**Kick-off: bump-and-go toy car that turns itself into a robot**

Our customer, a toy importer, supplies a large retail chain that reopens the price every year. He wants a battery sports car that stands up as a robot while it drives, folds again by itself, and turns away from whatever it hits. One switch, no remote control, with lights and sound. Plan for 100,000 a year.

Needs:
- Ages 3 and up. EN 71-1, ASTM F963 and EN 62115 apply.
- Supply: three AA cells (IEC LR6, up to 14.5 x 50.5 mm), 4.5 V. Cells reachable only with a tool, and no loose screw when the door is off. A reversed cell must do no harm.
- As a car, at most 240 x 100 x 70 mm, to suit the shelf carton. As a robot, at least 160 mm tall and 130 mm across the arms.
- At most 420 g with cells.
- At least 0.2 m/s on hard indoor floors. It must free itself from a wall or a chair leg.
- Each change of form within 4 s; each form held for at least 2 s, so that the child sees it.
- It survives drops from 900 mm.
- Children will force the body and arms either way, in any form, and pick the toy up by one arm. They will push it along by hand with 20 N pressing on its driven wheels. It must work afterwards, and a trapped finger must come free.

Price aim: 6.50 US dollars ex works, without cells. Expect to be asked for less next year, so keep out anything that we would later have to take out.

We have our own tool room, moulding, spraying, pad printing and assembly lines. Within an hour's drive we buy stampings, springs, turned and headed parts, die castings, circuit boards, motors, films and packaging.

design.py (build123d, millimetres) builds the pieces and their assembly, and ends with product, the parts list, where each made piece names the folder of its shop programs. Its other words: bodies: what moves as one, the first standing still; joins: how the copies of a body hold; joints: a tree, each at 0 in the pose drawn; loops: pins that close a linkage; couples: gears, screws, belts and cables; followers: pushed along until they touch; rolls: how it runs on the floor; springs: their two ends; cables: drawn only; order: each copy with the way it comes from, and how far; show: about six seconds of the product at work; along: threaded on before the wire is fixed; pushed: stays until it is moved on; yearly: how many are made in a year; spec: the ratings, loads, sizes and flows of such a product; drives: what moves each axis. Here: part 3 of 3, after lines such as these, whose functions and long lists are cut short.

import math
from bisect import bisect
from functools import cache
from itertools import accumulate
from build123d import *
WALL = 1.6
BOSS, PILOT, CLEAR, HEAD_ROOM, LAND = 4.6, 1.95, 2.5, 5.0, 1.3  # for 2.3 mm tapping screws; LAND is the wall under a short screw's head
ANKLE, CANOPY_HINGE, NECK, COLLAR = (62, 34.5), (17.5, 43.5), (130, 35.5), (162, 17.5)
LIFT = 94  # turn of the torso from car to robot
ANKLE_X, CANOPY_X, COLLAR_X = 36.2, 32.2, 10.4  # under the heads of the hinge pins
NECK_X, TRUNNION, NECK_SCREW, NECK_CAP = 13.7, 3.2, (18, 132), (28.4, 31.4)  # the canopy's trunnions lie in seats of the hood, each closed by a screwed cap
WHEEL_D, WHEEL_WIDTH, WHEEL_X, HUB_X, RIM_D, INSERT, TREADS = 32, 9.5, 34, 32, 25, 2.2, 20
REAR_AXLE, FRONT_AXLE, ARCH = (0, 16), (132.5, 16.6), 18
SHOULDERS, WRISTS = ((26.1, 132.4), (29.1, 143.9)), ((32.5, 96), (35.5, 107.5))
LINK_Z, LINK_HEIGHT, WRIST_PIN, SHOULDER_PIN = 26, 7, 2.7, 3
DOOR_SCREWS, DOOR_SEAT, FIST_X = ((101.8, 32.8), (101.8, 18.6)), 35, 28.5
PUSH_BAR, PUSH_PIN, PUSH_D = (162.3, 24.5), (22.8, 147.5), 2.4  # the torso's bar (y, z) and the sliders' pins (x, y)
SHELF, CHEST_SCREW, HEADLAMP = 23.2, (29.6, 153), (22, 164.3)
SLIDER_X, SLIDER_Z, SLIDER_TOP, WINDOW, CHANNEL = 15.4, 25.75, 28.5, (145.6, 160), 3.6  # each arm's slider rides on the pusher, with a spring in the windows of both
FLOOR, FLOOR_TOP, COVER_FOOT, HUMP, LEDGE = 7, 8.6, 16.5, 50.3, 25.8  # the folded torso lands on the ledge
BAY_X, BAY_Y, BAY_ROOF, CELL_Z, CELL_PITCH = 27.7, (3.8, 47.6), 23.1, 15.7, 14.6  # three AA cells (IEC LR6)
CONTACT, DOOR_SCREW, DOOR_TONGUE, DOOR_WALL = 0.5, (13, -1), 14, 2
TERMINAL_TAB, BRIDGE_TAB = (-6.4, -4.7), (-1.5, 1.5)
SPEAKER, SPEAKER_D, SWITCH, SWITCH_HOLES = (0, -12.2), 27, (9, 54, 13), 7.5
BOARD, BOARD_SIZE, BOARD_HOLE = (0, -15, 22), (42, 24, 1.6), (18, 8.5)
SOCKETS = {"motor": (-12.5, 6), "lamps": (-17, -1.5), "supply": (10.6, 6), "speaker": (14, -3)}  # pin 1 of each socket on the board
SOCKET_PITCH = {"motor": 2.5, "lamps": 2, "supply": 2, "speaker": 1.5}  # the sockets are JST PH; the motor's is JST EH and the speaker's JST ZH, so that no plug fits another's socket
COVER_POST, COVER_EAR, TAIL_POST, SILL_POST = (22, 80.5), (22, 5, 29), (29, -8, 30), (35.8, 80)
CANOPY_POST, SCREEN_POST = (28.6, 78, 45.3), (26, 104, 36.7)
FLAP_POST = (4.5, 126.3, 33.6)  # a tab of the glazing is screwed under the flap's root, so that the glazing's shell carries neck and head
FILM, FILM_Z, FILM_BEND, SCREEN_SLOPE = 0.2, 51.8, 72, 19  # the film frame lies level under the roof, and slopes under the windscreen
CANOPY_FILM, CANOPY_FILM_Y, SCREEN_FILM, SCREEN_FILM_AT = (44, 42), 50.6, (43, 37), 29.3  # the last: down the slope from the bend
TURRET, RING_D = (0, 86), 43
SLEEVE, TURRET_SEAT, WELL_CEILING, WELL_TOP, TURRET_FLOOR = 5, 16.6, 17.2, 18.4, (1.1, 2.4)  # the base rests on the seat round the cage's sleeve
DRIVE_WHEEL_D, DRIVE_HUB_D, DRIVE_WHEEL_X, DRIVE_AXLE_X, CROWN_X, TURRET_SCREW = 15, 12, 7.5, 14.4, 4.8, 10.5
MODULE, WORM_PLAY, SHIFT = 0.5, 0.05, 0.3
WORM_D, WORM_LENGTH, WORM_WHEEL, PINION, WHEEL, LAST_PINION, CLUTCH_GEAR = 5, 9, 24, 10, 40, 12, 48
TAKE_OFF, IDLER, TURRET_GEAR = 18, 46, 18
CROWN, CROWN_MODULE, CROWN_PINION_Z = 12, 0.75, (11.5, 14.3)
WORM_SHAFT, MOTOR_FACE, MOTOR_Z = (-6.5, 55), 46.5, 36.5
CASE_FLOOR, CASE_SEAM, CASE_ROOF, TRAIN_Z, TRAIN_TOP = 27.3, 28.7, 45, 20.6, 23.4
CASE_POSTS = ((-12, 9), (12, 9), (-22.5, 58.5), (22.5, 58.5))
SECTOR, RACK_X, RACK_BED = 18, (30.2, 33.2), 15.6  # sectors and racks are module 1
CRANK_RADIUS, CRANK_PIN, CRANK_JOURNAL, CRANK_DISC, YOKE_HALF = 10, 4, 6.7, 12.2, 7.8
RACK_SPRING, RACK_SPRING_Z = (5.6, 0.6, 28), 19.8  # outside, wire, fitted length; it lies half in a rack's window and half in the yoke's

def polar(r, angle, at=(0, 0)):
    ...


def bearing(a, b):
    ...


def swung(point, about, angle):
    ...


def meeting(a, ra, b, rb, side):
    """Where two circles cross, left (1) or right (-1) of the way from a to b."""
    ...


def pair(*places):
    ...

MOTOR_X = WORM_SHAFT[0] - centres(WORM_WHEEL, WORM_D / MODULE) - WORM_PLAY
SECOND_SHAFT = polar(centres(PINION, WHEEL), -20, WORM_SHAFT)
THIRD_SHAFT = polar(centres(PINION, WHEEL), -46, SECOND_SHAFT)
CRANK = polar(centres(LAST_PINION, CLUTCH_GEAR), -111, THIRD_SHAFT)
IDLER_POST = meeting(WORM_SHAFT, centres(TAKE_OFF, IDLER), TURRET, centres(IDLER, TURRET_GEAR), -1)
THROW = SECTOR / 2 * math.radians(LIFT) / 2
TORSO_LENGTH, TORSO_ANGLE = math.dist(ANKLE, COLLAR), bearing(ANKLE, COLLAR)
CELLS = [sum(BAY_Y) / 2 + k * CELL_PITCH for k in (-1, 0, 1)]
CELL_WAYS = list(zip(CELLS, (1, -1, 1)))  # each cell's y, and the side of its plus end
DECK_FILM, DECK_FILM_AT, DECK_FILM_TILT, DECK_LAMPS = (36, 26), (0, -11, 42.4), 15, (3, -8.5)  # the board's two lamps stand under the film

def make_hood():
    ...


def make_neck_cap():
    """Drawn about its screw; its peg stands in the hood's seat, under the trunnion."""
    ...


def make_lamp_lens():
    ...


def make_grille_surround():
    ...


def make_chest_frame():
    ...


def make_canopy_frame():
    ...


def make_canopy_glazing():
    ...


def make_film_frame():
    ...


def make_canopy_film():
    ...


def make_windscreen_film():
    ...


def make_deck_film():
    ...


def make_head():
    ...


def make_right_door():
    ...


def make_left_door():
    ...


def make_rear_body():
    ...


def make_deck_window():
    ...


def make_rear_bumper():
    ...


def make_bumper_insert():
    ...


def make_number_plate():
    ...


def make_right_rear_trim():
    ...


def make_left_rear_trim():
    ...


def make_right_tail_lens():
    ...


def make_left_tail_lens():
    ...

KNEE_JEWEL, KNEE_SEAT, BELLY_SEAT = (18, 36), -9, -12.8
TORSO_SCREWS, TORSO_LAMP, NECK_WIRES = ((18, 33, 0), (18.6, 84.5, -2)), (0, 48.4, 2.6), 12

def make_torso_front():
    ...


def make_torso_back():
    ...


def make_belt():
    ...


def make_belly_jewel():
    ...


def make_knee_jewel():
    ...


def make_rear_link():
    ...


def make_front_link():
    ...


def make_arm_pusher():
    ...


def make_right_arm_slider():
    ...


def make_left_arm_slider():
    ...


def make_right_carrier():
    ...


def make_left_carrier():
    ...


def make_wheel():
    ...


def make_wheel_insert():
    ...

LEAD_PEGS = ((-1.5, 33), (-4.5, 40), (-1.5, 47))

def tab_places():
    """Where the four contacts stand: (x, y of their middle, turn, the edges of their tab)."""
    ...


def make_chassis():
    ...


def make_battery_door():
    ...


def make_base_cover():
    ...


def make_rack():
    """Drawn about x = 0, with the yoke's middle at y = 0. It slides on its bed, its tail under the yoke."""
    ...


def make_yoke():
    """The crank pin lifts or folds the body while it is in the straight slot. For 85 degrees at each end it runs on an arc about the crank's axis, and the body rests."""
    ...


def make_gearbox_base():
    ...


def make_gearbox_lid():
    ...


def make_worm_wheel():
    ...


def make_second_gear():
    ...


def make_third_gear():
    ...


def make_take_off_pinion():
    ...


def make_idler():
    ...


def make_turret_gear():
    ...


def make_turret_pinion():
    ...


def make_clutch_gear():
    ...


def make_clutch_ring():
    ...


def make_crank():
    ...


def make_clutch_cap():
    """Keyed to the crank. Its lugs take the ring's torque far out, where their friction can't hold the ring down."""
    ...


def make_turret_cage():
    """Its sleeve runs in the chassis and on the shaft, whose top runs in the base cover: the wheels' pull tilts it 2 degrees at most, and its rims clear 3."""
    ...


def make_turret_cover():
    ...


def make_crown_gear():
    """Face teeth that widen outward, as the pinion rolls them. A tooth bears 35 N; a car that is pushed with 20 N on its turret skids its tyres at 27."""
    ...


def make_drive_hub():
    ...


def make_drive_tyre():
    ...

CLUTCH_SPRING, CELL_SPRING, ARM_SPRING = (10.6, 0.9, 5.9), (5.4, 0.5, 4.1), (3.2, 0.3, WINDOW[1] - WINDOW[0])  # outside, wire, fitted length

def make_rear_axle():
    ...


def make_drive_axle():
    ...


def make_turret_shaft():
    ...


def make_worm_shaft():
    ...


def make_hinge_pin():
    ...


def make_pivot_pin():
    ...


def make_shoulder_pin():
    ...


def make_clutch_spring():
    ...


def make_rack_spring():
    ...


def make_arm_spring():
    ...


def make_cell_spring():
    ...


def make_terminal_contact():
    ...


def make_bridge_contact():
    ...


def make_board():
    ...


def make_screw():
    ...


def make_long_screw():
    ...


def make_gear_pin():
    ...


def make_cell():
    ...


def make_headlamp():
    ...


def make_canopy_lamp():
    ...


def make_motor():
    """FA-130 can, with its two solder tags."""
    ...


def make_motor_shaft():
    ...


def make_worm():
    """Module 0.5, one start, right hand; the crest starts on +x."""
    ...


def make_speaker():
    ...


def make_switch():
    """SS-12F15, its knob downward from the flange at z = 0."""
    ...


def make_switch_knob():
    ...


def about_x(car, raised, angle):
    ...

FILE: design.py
def in_mesh(a, a_teeth, a_turn, b, b_teeth):
    """The turn at which gear b meshes with gear a."""
    way = bearing(a, b)
    return way + 180 + (way - a_turn) * a_teeth / b_teeth + 180 / b_teeth


POSE = LIFT
collar = swung(COLLAR, ANKLE, POSE)
neck = meeting(CANOPY_HINGE, math.dist(CANOPY_HINGE, NECK), collar, math.dist(NECK, COLLAR), 1)
canopy_turn = bearing(CANOPY_HINGE, neck) - bearing(CANOPY_HINGE, NECK)
chest_turn = bearing(neck, collar) - bearing(NECK, COLLAR)
push = swung(PUSH_BAR, COLLAR, POSE - chest_turn)[0] - PUSH_BAR[0]
spread = (bearing(SHOULDERS[1], (PUSH_PIN[0], PUSH_PIN[1] + push)) - bearing(SHOULDERS[1], PUSH_PIN) + 180) % 360 - 180
reach = [a - b for a, b in zip(swung(WRISTS[0], SHOULDERS[0], spread), WRISTS[0])]

torso = Pos(0, *ANKLE) * Rot(TORSO_ANGLE + POSE, 0, 0)
canopy = about_x(CANOPY_HINGE, CANOPY_HINGE, canopy_turn)
chest = about_x(NECK, neck, chest_turn)
pusher = chest * Pos(0, push)
hand = {side: chest * Pos(side * reach[0], reach[1]) for side in (1, -1)}
arm = lambda side, at: chest * Pos(0, 0, LINK_Z) * Rot(0, 90 - 90 * side, 0) * Pos(*at) * Rot(0, 0, spread) * Pos(-at[0], -at[1])
outward = lambda side, x, at: Pos(side * x, *at) * Rot(0, 90 * side, 0)
turret = Pos(*TURRET)
drive_axle = turret * Pos(0, 0, DRIVE_WHEEL_D / 2)
motor = Plane((MOTOR_X, MOTOR_FACE, MOTOR_Z), (1, 0, 0), (0, 1, 0)).location
yoke = Pos(0, CRANK[1] + THROW * (2 * POSE / LIFT - 1))
DOWN = Rot(180, 0, 0)

third_turn = in_mesh(CRANK, CLUTCH_GEAR, 0, THIRD_SHAFT, LAST_PINION)
second_turn = in_mesh(THIRD_SHAFT, WHEEL, third_turn, SECOND_SHAFT, PINION)
first_turn = in_mesh(SECOND_SHAFT, WHEEL, second_turn, WORM_SHAFT, PINION)
idler_turn = in_mesh(WORM_SHAFT, TAKE_OFF, first_turn, IDLER_POST, IDLER)
turret_turn = in_mesh(IDLER_POST, IDLER, idler_turn, TURRET, TURRET_GEAR)
WORM_START = 2.5
worm_turn = -360 * ((WORM_SHAFT[1] - MOTOR_FACE - WORM_START) / (math.pi * MODULE) + (180 - first_turn) * WORM_WHEEL / 360 + 0.5)
spun = lambda at, turn: Pos(*at) * Rot(0, 0, turn)
contacts = [Pos(x, y, CELL_Z) * Rot(0, 0, turn) * Plane.YZ.location for x, y, turn, _ in tab_places()]

if __name__ == "__main__":
    screw, long_screw, hinge_pin, wheel, insert = make_screw(), make_long_screw(), make_hinge_pin(), make_wheel(), make_wheel_insert()
    rear_link, front_link, knee, pivot_pin, gear_pin, cell, cell_spring = make_rear_link(), make_front_link(), make_knee_jewel(), make_pivot_pin(), make_gear_pin(), make_cell(), make_cell_spring()
    hub, tread, terminal, bridge, headlamp, arm_spring = make_drive_hub(), make_drive_tyre(), make_terminal_contact(), make_bridge_contact(), make_headlamp(), make_arm_spring()
    rack, rack_spring, shoulder_pin, neck_cap = make_rack(), make_rack_spring(), make_shoulder_pin(), make_neck_cap()
    SIDES = (1, -1)
    wheel_places = [outward(s, WHEEL_X, REAR_AXLE) for s in SIDES] + [hand[s] * outward(s, WHEEL_X, FRONT_AXLE) for s in SIDES]
    assembly = Compound(children=[
        Pos() * make_chassis(),  # Chassis-1
        Pos() * make_battery_door(),  # Battery door-1
        Pos() * make_base_cover(),  # Base cover-1
        Pos() * make_rear_body(),  # Rear body-1
        Pos() * make_deck_window(),  # Deck window-1
        Pos(*DECK_FILM_AT) * Rot(DECK_FILM_TILT, 0, 0) * Pos(0, 0, -FILM) * make_deck_film(),  # Deck film-1
        Pos() * make_rear_bumper(),  # Rear bumper-1
        Pos() * make_bumper_insert(),  # Bumper insert-1
        Pos() * make_number_plate(),  # Number plate-1
        Pos() * make_right_rear_trim(),  # Right rear trim-1
        Pos() * make_left_rear_trim(),  # Left rear trim-1
        Pos() * make_right_tail_lens(),  # Right tail lens-1
        Pos() * make_left_tail_lens(),  # Left tail lens-1
        outward(1, 0, REAR_AXLE) * make_rear_axle(),  # Rear axle-1
        *[p * wheel for p in wheel_places],  # Wheel
        *[p * Pos(0, 0, WHEEL_WIDTH - INSERT) * insert for p in wheel_places],  # Wheel insert
        *[p * terminal for p in contacts[:2]],  # Terminal contact
        *[p * bridge for p in contacts[2:]],  # Bridge contact
        *[outward(s, CONTACT - BAY_X, (y, CELL_Z)) * cell_spring for y, s in CELL_WAYS],  # Cell spring
        *[outward(s, CONTACT + CELL_SPRING[2] - BAY_X, (y, CELL_Z)) * cell for y, s in CELL_WAYS],  # Cell
        Pos(*BOARD) * make_board(),  # Board-1
        Pos(*SPEAKER, FLOOR_TOP) * make_speaker(),  # Speaker-1
        Pos(*SWITCH) * make_switch(),  # Switch-1
        Pos(*SWITCH) * Pos(1.5, 0) * make_switch_knob(),  # Switch knob-1
        Pos() * make_gearbox_base(),  # Gearbox base-1
        Pos() * make_gearbox_lid(),  # Gearbox lid-1
        motor * make_motor(),  # Motor-1
        motor * make_motor_shaft(),  # Motor shaft-1
        motor * Pos(0, 0, WORM_START) * Rot(0, 0, worm_turn) * make_worm(),  # Worm-1
        Pos(*WORM_SHAFT) * make_worm_shaft(),  # Worm shaft-1
        spun(WORM_SHAFT, first_turn) * make_worm_wheel(),  # Worm wheel-1
        spun(WORM_SHAFT, first_turn) * make_take_off_pinion(),  # Take-off pinion-1
        *[Pos(*s, 28.2) * gear_pin for s in (SECOND_SHAFT, THIRD_SHAFT)],  # Gear pin
        spun(SECOND_SHAFT, second_turn) * make_second_gear(),  # Second gear-1
        spun(THIRD_SHAFT, third_turn) * make_third_gear(),  # Third gear-1
        Pos(*CRANK) * make_crank(),  # Crank-1
        Pos(*CRANK) * make_clutch_gear(),  # Clutch gear-1
        Pos(*CRANK) * make_clutch_ring(),  # Clutch ring-1
        Pos(*CRANK, CASE_ROOF - CLUTCH_SPRING[2]) * make_clutch_spring(),  # Clutch spring-1
        Pos(*CRANK) * make_clutch_cap(),  # Clutch cap-1
        yoke * make_yoke(),  # Yoke-1
        *[yoke * Pos(s * sum(RACK_X) / 2, 0) * rack for s in SIDES],  # Rack
        *[yoke * Pos(s * (RACK_X[1] + 0.1), 0, RACK_SPRING_Z) * Rot(-90, 0, 0) * rack_spring for s in SIDES],  # Rack spring
        spun(IDLER_POST, idler_turn) * make_idler(),  # Idler-1
        spun(TURRET, turret_turn) * make_turret_gear(),  # Turret gear-1
        turret * make_turret_shaft(),  # Turret shaft-1
        spun(TURRET, 180 / PINION) * make_turret_pinion(),  # Turret pinion-1
        turret * make_turret_cage(),  # Turret cage-1
        turret * make_turret_cover(),  # Turret cover-1
        drive_axle * outward(1, 0, (0, 0)) * make_drive_axle(),  # Drive axle-1
        drive_axle * outward(1, 0, (0, 0)) * make_crown_gear(),  # Crown gear-1
        *[drive_axle * outward(s, DRIVE_WHEEL_X, (0, 0)) * hub for s in SIDES],  # Drive hub
        *[drive_axle * outward(s, DRIVE_WHEEL_X, (0, 0)) * tread for s in SIDES],  # Drive tyre
        torso * make_torso_front(),  # Torso front-1
        torso * make_torso_back(),  # Torso back-1
        torso * make_belt(),  # Belt-1
        torso * make_belly_jewel(),  # Belly jewel-1
        *[torso * Pos(*p, KNEE_SEAT) * knee for p in pair(KNEE_JEWEL)],  # Knee jewel
        torso * Pos(*TORSO_LAMP) * Pos(0, 0, -1) * make_canopy_lamp(),  # Canopy lamp-1
        canopy * make_canopy_frame(),  # Canopy frame-1
        canopy * make_canopy_glazing(),  # Canopy glazing-1
        canopy * make_film_frame(),  # Film frame-1
        canopy * Pos(0, CANOPY_FILM_Y, FILM_Z) * make_canopy_film(),  # Canopy film-1
        canopy * Pos(0, FILM_BEND, FILM_Z) * Rot(-SCREEN_SLOPE, 0, 0) * Pos(0, SCREEN_FILM_AT) * make_windscreen_film(),  # Windscreen film-1
        canopy * make_head(),  # Head-1
        chest * make_hood(),  # Hood-1
        chest * make_chest_frame(),  # Chest frame-1
        *[chest * spun(p, bearing(p, (math.copysign(NECK_X, p[0]), NECK[0]))) * neck_cap for p in pair(NECK_SCREW)],  # Neck cap
        chest * make_lamp_lens(),  # Lamp lens-1
        chest * make_grille_surround(),  # Grille surround-1
        *[chest * Pos(*p, 17.6) * Rot(0, 0, 90) * headlamp for p in pair(HEADLAMP)],  # Headlamp
        pusher * make_arm_pusher(),  # Arm pusher-1
        pusher * make_right_arm_slider(),  # Right arm slider-1
        pusher * make_left_arm_slider(),  # Left arm slider-1
        *[pusher * Pos(s * SLIDER_X, WINDOW[0], SLIDER_Z) * Rot(-90, 0, 0) * arm_spring for s in SIDES],  # Arm spring
        *[arm(s, SHOULDERS[0]) * rear_link for s in SIDES],  # Rear link
        *[arm(s, SHOULDERS[1]) * front_link for s in SIDES],  # Front link
        hand[1] * make_right_carrier(),  # Right carrier-1
        hand[-1] * make_left_carrier(),  # Left carrier-1
        hand[1] * make_right_door(),  # Right door-1
        hand[-1] * make_left_door(),  # Left door-1
        *[hand[s] * outward(-s, 0.1 - FIST_X, FRONT_AXLE) * pivot_pin for s in SIDES],  # Pivot pin
        *[chest * Pos(*p, LINK_Z - LINK_HEIGHT / 2 - 0.1) * DOWN * shoulder_pin for p in pair(*SHOULDERS)],  # Shoulder pin
        *[p * outward(s, x, at) * hinge_pin for p, x, at in ((Pos(), ANKLE_X, ANKLE), (canopy, CANOPY_X, CANOPY_HINGE), (chest, COLLAR_X, COLLAR)) for s in SIDES],  # Hinge pin
        *[Pos(*p, CASE_SEAM + LAND) * screw for p in CASE_POSTS],  # Screw
        *[Pos(*p) * Pos(0, 0, LAND) * screw for p in pair(COVER_EAR)],  # Screw
        *[Pos(*SWITCH) * Pos(s * SWITCH_HOLES, 0, 0.5) * screw for s in SIDES],  # Screw
        *[torso * Pos(*p) * Pos(0, 0, LAND) * screw for p in pair(*TORSO_SCREWS)],  # Screw
        *[hand[s] * outward(-s, LAND - DOOR_SEAT, at) * screw for s in SIDES for at in DOOR_SCREWS],  # Screw
        *[canopy * Pos(*p) * Pos(0, 0, -LAND) * DOWN * screw for p in pair(SCREEN_POST, FLAP_POST)],  # Screw
        *[Pos(*p, COVER_FOOT - WALL) * DOWN * long_screw for p in pair(COVER_POST)],  # Long screw
        *[Pos(*p) * Pos(0, 0, -WALL) * DOWN * long_screw for p in pair(TAIL_POST)],  # Long screw
        *[Pos(*p, FLOOR) * DOWN * long_screw for p in pair(SILL_POST)],  # Long screw
        *[Pos(*BOARD) * Pos(*p, BOARD_SIZE[2]) * long_screw for p in pair(BOARD_HOLE)],  # Long screw
        Pos(*DOOR_SCREW, FLOOR - DOOR_WALL) * DOWN * long_screw,  # Long screw-9
        Pos(*CRANK, CASE_ROOF + LAND) * long_screw,  # Long screw-10
        *[turret * Pos(0, s * TURRET_SCREW, 3.4) * DOWN * long_screw for s in SIDES],  # Long screw
        *[chest * Pos(*p, SHELF - WALL) * DOWN * long_screw for p in pair(CHEST_SCREW)],  # Long screw
        *[canopy * Pos(*p) * Pos(0, 0, -LAND - WALL) * DOWN * long_screw for p in pair(CANOPY_POST)],  # Long screw
        *[chest * Pos(*p, NECK_CAP[0]) * DOWN * long_screw for p in pair(NECK_SCREW)],  # Long screw
    ])

# ---------------------------------------------------------------- product

X, Y, Z = [1, 0, 0], [0, 1, 0], [0, 0, 1]
BACK, BELOW = [0, -1, 0], [0, 0, -1]
HANDS = (("right", 1, 1), ("left", -1, 2))  # name, side, number of the copy
WHITE, BLACK, BLUE, RED, SMOKED, NATURAL = "#f4f4f6 plastic", "#18181a plastic", "#1f7fd8 plastic", "#c01824 plastic", "#141418 plastic", "#efece2 plastic"


def spot(place, *point):
    return list((place * Pos(*point)).position)


def way(place, *direction):
    return list((place * Pos(*direction)).position - place.position)


def copies(name, *numbers):
    return [f"{name}-{k}" for k in numbers]


def ones(*names):
    return [f"{name}-1" for name in names]


def made(material, finish, *names):
    return {name: {"folder": name.lower().replace(" ", "_").replace("-", "_"), "material": material, "finish": finish} for name in names}


def hinge(name, on, moves, at, axis, **more):
    return {"name": name, "type": "hinge", "on": on, "moves": moves, "at": list(at), "axis": axis, **more}


def mesh(follows, drive, ratio, *between):
    return {"follows": follows, "drive": drive, "ratio": ratio, "between": ones(*between)}


def put(names, direction, travel):
    return {"put": [names] if isinstance(names, str) else names, "from": direction, "travel": travel}


def sideways(name, first, travel, sign=1):
    """A right and a left copy, each from its own side (or from the middle)."""
    return [put(f"{name}-{first + k - 1}", [side * sign, 0, 0], travel) for _, side, k in HANDS]


def wire(colour, *runs):
    """28 AWG stranded wire. A run is a body, its place and points on it; the wire heads from each point's neighbour before to its neighbour after."""
    points = [(body, Vector(spot(place, *p))) for body, place, *row in runs for p in row]
    heading = lambda k: list(((points[min(k + 1, len(points) - 1)][1] - points[k][1]).normalized() + (points[k][1] - points[k - 1][1]).normalized()).normalized()) if 0 < k < len(points) - 1 else list((points[k or 1][1] - points[(k or 1) - 1][1]).normalized())
    return {"d": 0.9, "finish": colour + " plastic", "through": [[body, list(p), heading(k)] for k, (body, p) in enumerate(points)]}


def stroke(turn):
    """Where the yoke stands when the crank has turned so far from the standing robot."""
    return max(-THROW, min(THROW, polar(CRANK_RADIUS, turn)[0])) - THROW


def plug(socket, pin):
    """The last two points of a wire that goes down into a socket of the board."""
    x, y, z = BOARD[0] + SOCKETS[socket][0] + SOCKET_PITCH[socket] * (pin - 1), BOARD[1] + SOCKETS[socket][1], BOARD[2] + BOARD_SIZE[2]
    return (x, y, z + 5), (x, y, z)


def lamp_feed(pin):
    """From the board over the gearbox, and through a slack loop into the torso."""
    x = 1.1 * (pin - 2)
    return (("base", Pos(), *plug("lamps", pin)[::-1], (x - 12, -13.4, 34), (x - 8, -7, 34), (x - 4, 2, 29.5), (x - 3, 9, 29.5), (x - 3, 12.4, 35), (x - 3, 12, 45.4), (x - 3, 16.2, 48), (x - 3, 24, 47.6),
             *[(x + px + 2.9 * (-1) ** (k + 1), py, 47.6) for k, (px, py) in enumerate(LEAD_PEGS)], (x - 1, 53, 47.6), (x, 57, 48), (x, 58.8, 51.4)),
            ("torso", torso, (4, 20 - x, 9), (15, 20 - x, 9.5), (18, 20.4 - x, 5.8), (14, 21 - x, 2.6), (x + 2, 22 - x, 1.9), (x, 26, 1.9), (x, 31, 1.9), (x, 43, 1.2)))


up_chest, ahead_chest, torso_back = way(chest, *Z), way(chest, *Y), way(torso, *Z)
under_chest, torso_belly, under_canopy = way(chest, *BELOW), way(torso, *BELOW), way(canopy, *BELOW)
tab_x, tab_z, tag_z = BAY_X - CONTACT, BAY_ROOF + 3, MOTOR_Z + 2.45
SHAFT_TURNS = CLUTCH_GEAR / LAST_PINION * (WHEEL / PINION) ** 2 * TAKE_OFF / TURRET_GEAR  # of the turret shaft, for one of the crank
REST = math.degrees(math.acos(THROW / CRANK_RADIUS))  # half the crank's turn for which the body rests, as car and as robot
CYCLE = [*[start + REST + k * (180 - 2 * REST) / 8 for start in (0, 180) for k in range(9)], 360]
CRANK_SPEED = 35
ARM_PULL = 9.5  # degrees by which a spread arm can be pulled wider, to the hood's stop
lamp_x, lamp_y = HEADLAMP
to_neck = lambda x: (("torso", torso, (NECK_WIRES - 6 + x, 58, 0.2), (NECK_WIRES - 2 + x, 70, -1.8), (NECK_WIRES + x, 84, -1.1), (NECK_WIRES + x, 90.6, -1.1), (NECK_WIRES + 6 + 2 * x, 94.6, 0.6 + 2 * x)),)

product = {
    "name": "Self-transforming bump-and-go car robot",
    "yearly": 100000,
    "pieces": {
        **made("ABS", WHITE, "Base cover", "Rear body", "Bumper insert", "Torso front", "Canopy frame", "Film frame", "Hood", "Neck cap", "Rear link", "Front link", "Right carrier", "Left carrier", "Right door", "Left door", "Gearbox base", "Gearbox lid"),
        **made("ABS", BLACK, "Chassis", "Battery door", "Rear bumper", "Wheel", "Torso back", "Chest frame"),
        **made("ABS", BLUE, "Number plate", "Right rear trim", "Left rear trim", "Belt", "Grille surround"),
        **made("ABS", "#b4b7bd plastic", "Wheel insert", "Turret cover"),
        **made("ABS", "#6d747e plastic", "Head"),
        **made("ABS", SMOKED, "Canopy glazing", "Deck window"),  # these and the red lenses are tinted clear grades and pass the lamps' light; the finish gives only their colour
        **made("ABS", RED, "Right tail lens", "Left tail lens", "Belly jewel", "Knee jewel", "Lamp lens"),
        **made("acetal (POM)", NATURAL, "Worm wheel", "Take-off pinion", "Second gear", "Third gear", "Crank", "Clutch gear", "Clutch ring", "Clutch cap", "Yoke", "Rack", "Idler", "Turret gear", "Turret pinion", "Crown gear", "Drive hub", "Arm pusher", "Right arm slider", "Left arm slider"),
        **made("acetal (POM)", BLACK, "Turret cage"),
        **made("TPE", "black rubber", "Drive tyre"),
        **made("PET", "clear", "Canopy film", "Windscreen film", "Deck film"),  # embossed diffraction film
        **made("stainless steel 304", "stainless steel", "Arm spring"),
        **made("spring steel", "nickel", "Cell spring"),
        **made("spring steel", "steel", "Clutch spring", "Rack spring"),
        **made("cold-heading steel C10C", "nickel", "Rear axle", "Drive axle", "Turret shaft", "Worm shaft", "Hinge pin", "Pivot pin", "Shoulder pin"),
        **made("steel DC01", "nickel", "Terminal contact", "Bridge contact"),
        **made("FR4", "green", "Board"),
        "Screw": {"bought": "TAPPING 2.3x6"},
        "Long screw": {"bought": "TAPPING 2.3x8"},
        "Gear pin": {"bought": "ISO2338 2x16"},
        "Cell": {"bought": "CELL AA", "grams": 23},
        "Headlamp": {"bought": "LED 3", "finish": "clear"},
        "Canopy lamp": {"bought": "LED 5", "finish": "clear"},
        "Motor": {"bought": "DC motor size 130, 4.5 V 0.5 A 9000 rpm", "finish": "zinc steel", "material": "steel", "grams": 16},
        "Motor shaft": {"bought": "DC motor size 130, 4.5 V 0.5 A 9000 rpm", "finish": "steel", "material": "steel", "grams": 1},
        "Worm": {"bought": "worm module 0.5, 6 x 9, for a 2 mm shaft", "finish": NATURAL, "material": "acetal (POM)", "grams": 0.2},
        "Speaker": {"bought": "speaker 27 mm 8 ohm 0.25 W", "finish": "zinc steel", "material": "steel", "grams": 6},
        "Switch": {"bought": "slide switch SS-12F15, 1 A", "finish": "zinc steel", "material": "steel", "grams": 1},
        "Switch knob": {"bought": "slide switch SS-12F15, 1 A", "finish": BLACK, "material": "PA6", "grams": 0.2},
    },
    "bodies": {
        "base": ones("Chassis"),
        "rear wheels": ["Rear axle-1", *copies("Wheel", 1, 2), *copies("Wheel insert", 1, 2)],
        "knob": ones("Switch knob"),
        "rotor": ones("Motor shaft", "Worm"),
        "worm wheel": ones("Worm shaft", "Worm wheel", "Take-off pinion"),
        "second gear": ones("Second gear"),
        "third gear": ones("Third gear"),
        "crank": [*ones("Crank", "Clutch gear", "Clutch spring", "Clutch cap"), "Long screw-10"],  # the clutch gear turns on the crank while the clutch slips
        "clutch ring": ones("Clutch ring"),
        # Each rack is centred on the yoke by its window spring (7 N), and slides on it only while the body is forced or blocked
        "rack": ["Yoke-1", *copies("Rack", 1, 2), *copies("Rack spring", 1, 2)],
        "idler": ones("Idler"),
        "turret shaft": ones("Turret gear", "Turret shaft", "Turret pinion"),
        "turret": [*ones("Turret cage", "Turret cover"), *copies("Long screw", 11, 12)],
        "drive wheels": [*ones("Drive axle", "Crown gear"), *copies("Drive hub", 1, 2), *copies("Drive tyre", 1, 2)],
        "torso": [*ones("Torso front", "Torso back", "Belt", "Belly jewel", "Canopy lamp"), *copies("Knee jewel", 1, 2), *copies("Screw", 9, 10, 11, 12)],
        "canopy": [*ones("Canopy frame", "Canopy glazing", "Film frame", "Canopy film", "Windscreen film", "Head"), *copies("Screw", 17, 18, 19, 20), *copies("Long screw", 15, 16), *copies("Hinge pin", 3, 4)],
        "chest": [*ones("Hood", "Chest frame", "Lamp lens", "Grille surround"), *copies("Headlamp", 1, 2), *copies("Hinge pin", 5, 6), *copies("Shoulder pin", 1, 2, 3, 4), *copies("Neck cap", 1, 2), *copies("Long screw", 13, 14, 17, 18)],
        # Each slider is centred on the pusher by its window spring (0.8 N), and slides on it only while its arm is forced or blocked
        "arm pusher": [*ones("Arm pusher", "Right arm slider", "Left arm slider"), *copies("Arm spring", 1, 2)],
        **{f"{name} {link.lower()}": [f"{link}-{k}"] for name, _, k in HANDS for link in ("Rear link", "Front link")},
        **{f"{name} hand": [*ones(f"{name.title()} carrier", f"{name.title()} door"), *copies("Screw", 11 + 2 * k, 12 + 2 * k)] for name, _, k in HANDS},
        **{f"{name} front wheel": [f"Wheel-{k + 2}", f"Wheel insert-{k + 2}", f"Pivot pin-{k}"] for name, _, k in HANDS},
    },
    "joins": [
        # Contacts, lamps and speaker are located by slots, holes or posts, and get a spot of hot glue
        *[[*ones(a, b), "glue"] for a, b in (
            ("Deck window", "Rear body"), ("Deck film", "Deck window"), ("Rear bumper", "Rear body"), ("Bumper insert", "Rear bumper"), ("Number plate", "Bumper insert"),
            ("Right rear trim", "Rear bumper"), ("Left rear trim", "Rear bumper"), ("Right tail lens", "Rear bumper"), ("Left tail lens", "Rear bumper"), ("Speaker", "Chassis"),
            ("Belt", "Torso front"), ("Belly jewel", "Torso front"), ("Canopy lamp", "Torso back"), ("Canopy film", "Film frame"), ("Windscreen film", "Film frame"), ("Lamp lens", "Hood"), ("Grille surround", "Lamp lens"), ("Head", "Canopy frame"))],
        *[[f"{a}-{k}", f"{b}-1", "glue"] for k in (1, 2) for a, b in (("Knee jewel", "Torso front"), ("Headlamp", "Chest frame"), ("Terminal contact", "Chassis"), ("Bridge contact", "Chassis"))],
        *[[f"Wheel insert-{k}", f"Wheel-{k}", "glue"] for k in (1, 2, 3, 4)],
        *[[*ones(a, b), "press"] for a, b in (
            ("Worm", "Motor shaft"), ("Worm wheel", "Worm shaft"), ("Take-off pinion", "Worm shaft"), ("Turret gear", "Turret shaft"), ("Turret pinion", "Turret shaft"),
            ("Crown gear", "Drive axle"))],
        *[[f"{a}-{k + skip}", b.format(k), "press"] for k in (1, 2) for a, skip, b in (
            ("Wheel", 0, "Rear axle-1"), ("Wheel", 2, "Pivot pin-{}"), ("Shoulder pin", 0, "Hood-1"), ("Shoulder pin", 2, "Hood-1"),
            ("Drive hub", 0, "Drive axle-1"), ("Drive tyre", 0, "Drive hub-{}"), ("Gear pin", 0, "Gearbox base-1"),
            ("Hinge pin", 0, "Base cover-1"), ("Hinge pin", 2, "Canopy frame-1"), ("Hinge pin", 4, "Chest frame-1"))],
        *[[f"Cell spring-{k}", contact, "solder"] for k, contact in ((1, "Terminal contact-1"), (2, "Bridge contact-1"), (3, "Bridge contact-2"))],
    ],
    "joints": [
        hinge("lift crank", "base", "crank", (*CRANK, CASE_SEAM), Z),
        {"name": "clutch", "type": "slide", "on": "crank", "moves": "clutch ring", "at": [*CRANK, 41], "axis": Z, "range": [0, 1]},  # rides up its ramps when the body is forced
        {"name": "rack", "type": "slide", "on": "base", "moves": "rack", "at": [0, CRANK[1] + THROW, BAY_ROOF + WALL], "axis": Y, "range": [-2 * THROW, 0]},
        hinge("ankle", "base", "torso", (0, *ANKLE), X, range=[-LIFT, 0]),
        hinge("canopy", "base", "canopy", (0, *CANOPY_HINGE), X, range=[-canopy_turn, 0]),
        hinge("collar", "torso", "chest", (0, *collar), X, range=[0, LIFT - chest_turn]),
        {"name": "arm pusher", "type": "slide", "on": "chest", "moves": "arm pusher", "at": spot(pusher, 0, WINDOW[1], SHELF), "axis": ahead_chest, "range": [0, 0.1 - push]},
        *[joint for name, side, _ in HANDS for axis in [way(chest, 0, 0, side)] for joint in (
            hinge(f"{name} shoulder", "chest", f"{name} front link", spot(chest, side * SHOULDERS[1][0], SHOULDERS[1][1], LINK_Z), axis, range=[-spread, ARM_PULL]),
            hinge(f"{name} rear shoulder", "chest", f"{name} rear link", spot(chest, side * SHOULDERS[0][0], SHOULDERS[0][1], LINK_Z), axis, range=[-spread, ARM_PULL]),
            hinge(f"{name} wrist", f"{name} front link", f"{name} hand", spot(hand[side], side * WRISTS[1][0], WRISTS[1][1], LINK_Z), axis, range=[-ARM_PULL, spread]),
            hinge(f"{name} front wheel", f"{name} hand", f"{name} front wheel", spot(hand[side], side * (FIST_X + 1.5), *FRONT_AXLE), X))],
        hinge("third gear", "base", "third gear", (*THIRD_SHAFT, MOTOR_Z), Z),
        hinge("second gear", "base", "second gear", (*SECOND_SHAFT, MOTOR_Z), Z),
        hinge("worm wheel", "base", "worm wheel", (*WORM_SHAFT, CASE_SEAM), Z),
        hinge("motor", "base", "rotor", (MOTOR_X, MOTOR_FACE, MOTOR_Z), Y),
        hinge("idler", "base", "idler", (*IDLER_POST, TRAIN_Z + 1), Z),
        hinge("turret shaft", "base", "turret shaft", (*TURRET, TRAIN_TOP + 1), Z),
        # A differential: while the turret keeps its heading the shaft's turn goes to the wheels; when they are blocked, the turret goes round with the shaft
        hinge("turret", "turret shaft", "turret", (*TURRET, TURRET_SEAT), Z),
        hinge("drive axle", "turret", "drive wheels", spot(drive_axle, 0, 0, 0), X),
        hinge("rear axle", "base", "rear wheels", (0, *REAR_AXLE), X),
        {"name": "switch", "type": "slide", "on": "base", "moves": "knob", "at": list(SWITCH), "axis": X, "range": [-3, 0]},
    ],
    "loops": [
        {"between": ["canopy", "chest"], "at": [0, *neck], "axis": X},
        {"between": ["arm pusher", "torso"], "type": "slot", "at": [0, *swung(PUSH_BAR, ANKLE, LIFT)], "axis": X, "along": up_chest},
        *[loop for name, side, _ in HANDS for loop in (
            {"between": [f"{name} front link", "arm pusher"], "type": "slot", "at": spot(chest, side * PUSH_PIN[0], PUSH_PIN[1] + push, LINK_Z), "axis": up_chest,
             "along": list(Vector(way(chest, side * (PUSH_PIN[0] - SHOULDERS[1][0]), PUSH_PIN[1] + push - SHOULDERS[1][1], 0)).normalized())},
            {"between": [f"{name} rear link", f"{name} hand"], "at": spot(hand[side], side * WRISTS[0][0], WRISTS[0][1], LINK_Z), "axis": up_chest})],
    ],
    "followers": [{"joint": "rack", "between": ones("Yoke", "Crank"), "pushed": True}],
    # Power runs from the motor to crank and turret; the lift train is listed from the crank back to the motor
    "couples": [
        mesh("ankle", "rack", LIFT / (2 * THROW), "Torso front", "Rack"),
        mesh("third gear", "lift crank", -CLUTCH_GEAR / LAST_PINION, "Third gear", "Clutch gear"),
        mesh("second gear", "third gear", -WHEEL / PINION, "Second gear", "Third gear"),
        mesh("worm wheel", "second gear", -WHEEL / PINION, "Worm wheel", "Second gear"),
        mesh("motor", "worm wheel", WORM_WHEEL, "Worm", "Worm wheel"),
        mesh("idler", "worm wheel", -TAKE_OFF / IDLER, "Idler", "Take-off pinion"),
        mesh("turret shaft", "idler", -IDLER / TURRET_GEAR, "Turret gear", "Idler"),
        mesh("drive axle", "turret", -PINION / CROWN, "Crown gear", "Turret pinion"),
    ],
    "springs": [{"copy": "Clutch spring-1", "from": ["clutch ring", [*CRANK, CASE_ROOF - CLUTCH_SPRING[2]]], "to": ["crank", [*CRANK, CASE_ROOF]]}],
    "rolls": {"along": Y, "wheels": [["drive axle", "Drive tyre-1"], ["rear axle", "Wheel-1"]], "driven_by": "drive axle"},
    # The motor gives 1 mN m running and 4 mN m stalled. The clutch is greased with the gears, and slips at 0.2 N m (0.15 to 0.3 as friction scatters); the lift asks 0.06, and 0.11 with friction.
    # A body that is forced, in any form, moves the racks against their springs: 14 N at first and 32 N over the whole stroke, 17 MPa in the ankle teeth.
    # The same motor drives the wheels through the couples, at 0.25 m/s; they have no drive of their own
    "drives": [
        {"joint": "lift crank", "by": ones("Motor", "Motor shaft"), "rated": 0.16, "peak": 0.2, "speed": CRANK_SPEED},
    ],

    # Supply: three AA cells, 4.5 V, 0.6 A running and 1.3 A stalled, through the slide switch (the only stop) to socket J1 and a resettable fuse (holds 0.75 A, trips at 1.5 A); the bay is keyed, and a diode across the rail clamps a reversed supply.
    # Motor: from the fused rail through a resettable fuse of its own against a stall (holds 0.5 A, trips at 1 A), socket J2. Speaker: transistor Q1, socket J3. Canopy lamp and two headlamps: transistor Q2 and resistors, socket J4.
    # U1, a voice chip bought with music and flashing programmed, drives both transistors and the two deck lamps on the board. There is no brake, encoder or sensor. All wires are 28 AWG
    # The wires end at the board in JST PH plugs, the motor's in a JST EH and the speaker's in a JST ZH plug, which are not drawn
    "cables": [
        wire("red", ("base", Pos(), (tab_x + CONTACT / 2, CELLS[2] - TERMINAL_TAB[0], tab_z), (tab_x, 49.4, tab_z - 0.3), (25, 52.4, 22.5), (18, 54, 20.2), (SWITCH[0] + 3.7, SWITCH[1], 20))),
        wire("red", ("base", Pos(), (SWITCH[0], SWITCH[1], 21), (11, 53, 23.5), (17, 51.2, 23), (23, 50.8, 17.5), (28.2, 51.2, 13), (30.5, 49.8, 11.4), (30.72, 46.5, 10.6), (30.72, 40, 10.4), (30.72, 18, 10.4), (30.4, 9, 14.5), (30.2, 6.4, 22), (29, 2, 26.4), (22, -1, 28), (13, -4, 32.6), *plug("supply", 1))),
        wire("black", ("base", Pos(), (-tab_x - CONTACT / 2, CELLS[0] + TERMINAL_TAB[0], tab_z), (-26.4, 1.6, tab_z), (-21, 0, tab_z), (4, 0, tab_z), (11, -1.5, 28), (12.8, -5.5, 31), *plug("supply", 2))),
        wire("red", ("base", Pos(), (MOTOR_X - 7.5, MOTOR_FACE - 27, tag_z), (MOTOR_X - 7.1, 15.6, tag_z), (-20.6, 14, 36), (-17.8, 13.8, 31.4), (-17.3, 11, 28.4), (-17.2, 6, 28), (-15.5, 0, 29), (-13.6, -5, 31.6), *plug("motor", 1))),
        wire("black", ("base", Pos(), (MOTOR_X + 7.5, MOTOR_FACE - 27, tag_z), (MOTOR_X + 7.5, 15.8, tag_z), (-7.3, 14.2, 36), (-7.1, 13.8, 31), (-7.2, 11, 28.2), (-7.2, 6, 28), (-8.6, 0, 29), (-10.4, -5, 31.6), *plug("motor", 2))),
        *[wire("yellow", ("base", Pos(), (2.5 * side, SPEAKER[1] - 10.2 + side, FLOOR_TOP + 3.4), (2.5 * side + 3, SPEAKER[1] - 10 + side, 15), (17, -21.5 + side, 17), (22.4, -20 + side, 21), (22.4, -19 + side, 28), (18 + side, -18.4 + side / 2, 32 - side), *plug("speaker", pin))) for side, pin in ((1, 2), (-1, 1))],
        wire("black", *lamp_feed(1), ("torso", torso, (-1.25, TORSO_LAMP[1] - 0.25, 0.8))),
        wire("white", *lamp_feed(2), ("torso", torso, (1.25, TORSO_LAMP[1] - 0.25, 0.8))),
        wire("red", *lamp_feed(3), ("torso", torso, (2.4, 45.6, 0.8), (4, 50, 0.6)), *to_neck(0.55), ("chest", chest, (15, 161.6, 15), (lamp_x - 0.25, lamp_y - 1.25, 16))),
        wire("black", ("torso", torso, (-1.25, TORSO_LAMP[1] + 0.25, 0.8), (0.4, 52, 0.6)), *to_neck(-0.55), ("chest", chest, (14.2, 163, 15.2), (lamp_x - 0.25, lamp_y + 1.25, 16))),
        *[wire(colour, ("chest", chest, (lamp_x - 0.25, lamp_y + dy, 14), *[(x, y, 12.8 - dy / 2) for x, y in ((16, 166.8), (8, 169.2), (-8, 169.2), (-16, 166.8))], (0.25 - lamp_x, lamp_y + dy, 14))) for colour, dy in (("red", -1.25), ("black", 1.25))],
    ],
    "order": [
        {"put": ["Chassis-1"]},
        *[step for contact, k, side in (("Terminal contact-1", 1, 1), ("Bridge contact-1", 2, -1), ("Bridge contact-2", 3, 1)) for step in (
            {"group": f"sprung contact {k}", "steps": [{"put": [contact]}, put(f"Cell spring-{k}", [side, 0, 0], 10)]}, put(f"@sprung contact {k}", BELOW, 25))],
        put("Terminal contact-2", BELOW, 25),
        put("Speaker-1", Z, 25),
        put(ones("Switch", "Switch knob"), Z, 30),
        put(copies("Screw", 7, 8), Z, 25),
        put("Board-1", Z, 15),
        put(copies("Long screw", 7, 8), Z, 15),
        {"group": "turret", "steps": [
            {"put": ["Turret cage-1"]},
            {"group": "turret shaft", "steps": [{"put": ["Turret shaft-1"]}, put("Turret pinion-1", BELOW, 8)]}, put("@turret shaft", BELOW, 25)]},
        put("@turret", BELOW, 25),
        put("Turret gear-1", Z, 15),
        put("Idler-1", Z, 15),
        *[step for _, side, k in HANDS for step in (
            {"group": f"sprung rack {k}", "steps": [{"put": [f"Rack-{k}"]}, put(f"Rack spring-{k}", [side, 0, 0], 8)]}, put(f"@sprung rack {k}", Z, 25))],
        put("Yoke-1", Z, 25),
        {"group": "gearbox", "steps": [
            {"put": ["Gearbox base-1"]}, put(copies("Gear pin", 1, 2), Z, 20), put("Crank-1", BELOW, 22), put("Second gear-1", Z, 20),
            {"group": "worm shaft", "steps": [{"put": ["Worm shaft-1"]}, put("Worm wheel-1", Z, 18)]}, put("@worm shaft", Z, 30), put("Take-off pinion-1", BELOW, 10),
            put("Third gear-1", Z, 20), put("Clutch gear-1", Z, 15), put("Clutch ring-1", Z, 12), put("Clutch spring-1", Z, 12), put("Clutch cap-1", Z, 12), put("Long screw-10", Z, 12),
            {"group": "motor", "steps": [{"put": ones("Motor", "Motor shaft")}, put("Worm-1", Y, 10)]}, put("@motor", Z, 25),
            put("Gearbox lid-1", Z, 25)]},
        put("@gearbox", Z, 20),
        put(copies("Screw", 1, 2, 3, 4), Z, 25),
        # The lamps come soldered to their lead, which is laid in as the upper body is built; its plug passes the window in the base cover
        {"group": "upper body", "steps": [
            {"put": ["Base cover-1"]},
            {"group": "torso", "steps": [
                {"put": ["Torso front-1"]}, put("Belt-1", torso_belly, 15), put("Belly jewel-1", torso_belly, 15), put(copies("Knee jewel", 1, 2), torso_belly, 10),
                {"group": "torso back", "steps": [{"put": ["Torso back-1"]}, put("Canopy lamp-1", torso_belly, 16)]}, put("@torso back", torso_back, 15),
                put(copies("Screw", 9, 10, 11, 12), torso_back, 15),
                put("Chest frame-1", up_chest, 30), *sideways("Hinge pin", 5, 30),
                {"put": copies("Headlamp", 1, 2), "path": [way(chest, 0, 0, -4.6), way(chest, 0, -40, 0)]}]},
            {"put": ["@torso"], "path": [[0, 2, 0], [0, 0, 40]]},
            *sideways("Hinge pin", 1, 10),
            {"group": "canopy", "steps": [
                {"put": ["Canopy frame-1"]}, put("Canopy glazing-1", under_canopy, 25),
                {"group": "film", "steps": [{"put": ["Film frame-1"]}, put(ones("Canopy film", "Windscreen film"), way(canopy, *Z), 15)]}, put("@film", under_canopy, 25),
                put([*copies("Long screw", 15, 16), *copies("Screw", 17, 18, 19, 20)], under_canopy, 15)]},
            {"put": ["@canopy"], "path": [[0, 0, 12], [0, -90, 0]]},
            *sideways("Hinge pin", 3, 10),
            put("Arm pusher-1", up_chest, 25),
            {"group": "hood", "steps": [
                {"put": ["Hood-1"]}, {"put": ["Lamp lens-1"], "path": [way(chest, 0, -1.75, 0), way(chest, 0, 0, -30)]}, put("Grille surround-1", ahead_chest, 10),
                put(ones("Right arm slider", "Left arm slider"), under_chest, 25), put(copies("Arm spring", 1, 2), under_chest, 25),
                *[step for name, side, k in HANDS for step in (
                    {"group": f"{name} arm", "steps": [
                        {"put": [f"{name.title()} carrier-1"]},
                        *[{"put": [f"{link}-{k}"], "path": [[9 * side, 0, 0], way(chest, 0, 60, 0)]} for link in ("Rear link", "Front link")],
                        put(f"{name.title()} door-1", [side, 0, 0], 15), put(copies("Screw", 11 + 2 * k, 12 + 2 * k), [-side, 0, 0], 13),
                        put(f"Pivot pin-{k}", [-side, 0, 0], 14), put(f"Wheel-{k + 2}", [side, 0, 0], 15), put(f"Wheel insert-{k + 2}", [side, 0, 0], 8)]},
                    put(f"@{name} arm", under_chest, 40))],
                put(copies("Shoulder pin", 1, 2, 3, 4), under_chest, 20)]},
            put("@hood", up_chest, 70),
            *[{"put": [copy], "path": [way(chest, 0, 0, -down), way(chest, 0, aside, 0), way(chest, 0, 0, down - 60), [60 * side, 0, 0]]} for _, side, k in HANDS
              for copy, down, aside in ((f"Neck cap-{k}", 3.4, 1.7), (f"Long screw-{16 + k}", 20, 2), (f"Long screw-{12 + k}", 20, -14))],
            {"put": ["Head-1"], "path": [way(canopy, 0, 0, -11), way(canopy, 0, 10, 0), way(canopy, 0, 0, -15), [0, 0, 40]]}]},
        put("@upper body", Z, 45),
        put(copies("Screw", 5, 6), Z, 25),
        put(copies("Long screw", 1, 2), BELOW, 20),
        {"group": "drive wheels", "steps": [
            {"put": ["Drive axle-1"]}, put("Crown gear-1", [-1, 0, 0], 15), *sideways("Drive tyre", 1, 10), *sideways("Drive hub", 1, 10)]},
        put("@drive wheels", BELOW, 20),
        put("Turret cover-1", BELOW, 12),
        put(copies("Long screw", 11, 12), BELOW, 12),
        {"group": "rear body", "steps": [
            {"put": ["Rear body-1"]},
            {"group": "deck", "steps": [{"put": ["Deck window-1"]}, put("Deck film-1", BELOW, 10)]}, put("@deck", Y, 130),
            {"group": "bumper", "steps": [{"put": ["Rear bumper-1"]}, put("Bumper insert-1", BACK, 10), put("Number plate-1", BACK, 10), put(ones("Right rear trim", "Left rear trim"), BACK, 10)]}, put("@bumper", BELOW, 40),
            put(ones("Right tail lens", "Left tail lens"), BACK, 25)]},
        put("@rear body", BACK, 130),  # it comes off again, to reach the board, only once a rear wheel is pulled and the axle drawn
        put(copies("Long screw", 3, 4, 5, 6), BELOW, 30),
        put("Rear axle-1", X, 90),
        *[step for name, side, k in HANDS for step in (put(f"Wheel-{k}", [side, 0, 0], 15), put(f"Wheel insert-{k}", [side, 0, 0], 8))],
        *[put(cell, BELOW, 25) for cell in copies("Cell", 1, 2, 3)],
        {"put": ["Battery door-1"], "path": [[0, -2.2, 0], [0, 0, -10]]},
        put("Long screw-9", BELOW, 12),
    ],
    "show": [
        {"light": True, "seconds": 0.1},
        *[{"move": {"lift crank": turn, "rack": stroke(turn), "turret": turn * SHAFT_TURNS - 360 * (turn > 180)}, "seconds": (turn - last) / CRANK_SPEED, "steady": True} for last, turn in zip([0, *CYCLE], CYCLE)],
    ],
    "spec": {"volts": 4.5, "grams": 365, "use": "toy", "drop_mm": 900},  # mass estimated, with cells
}
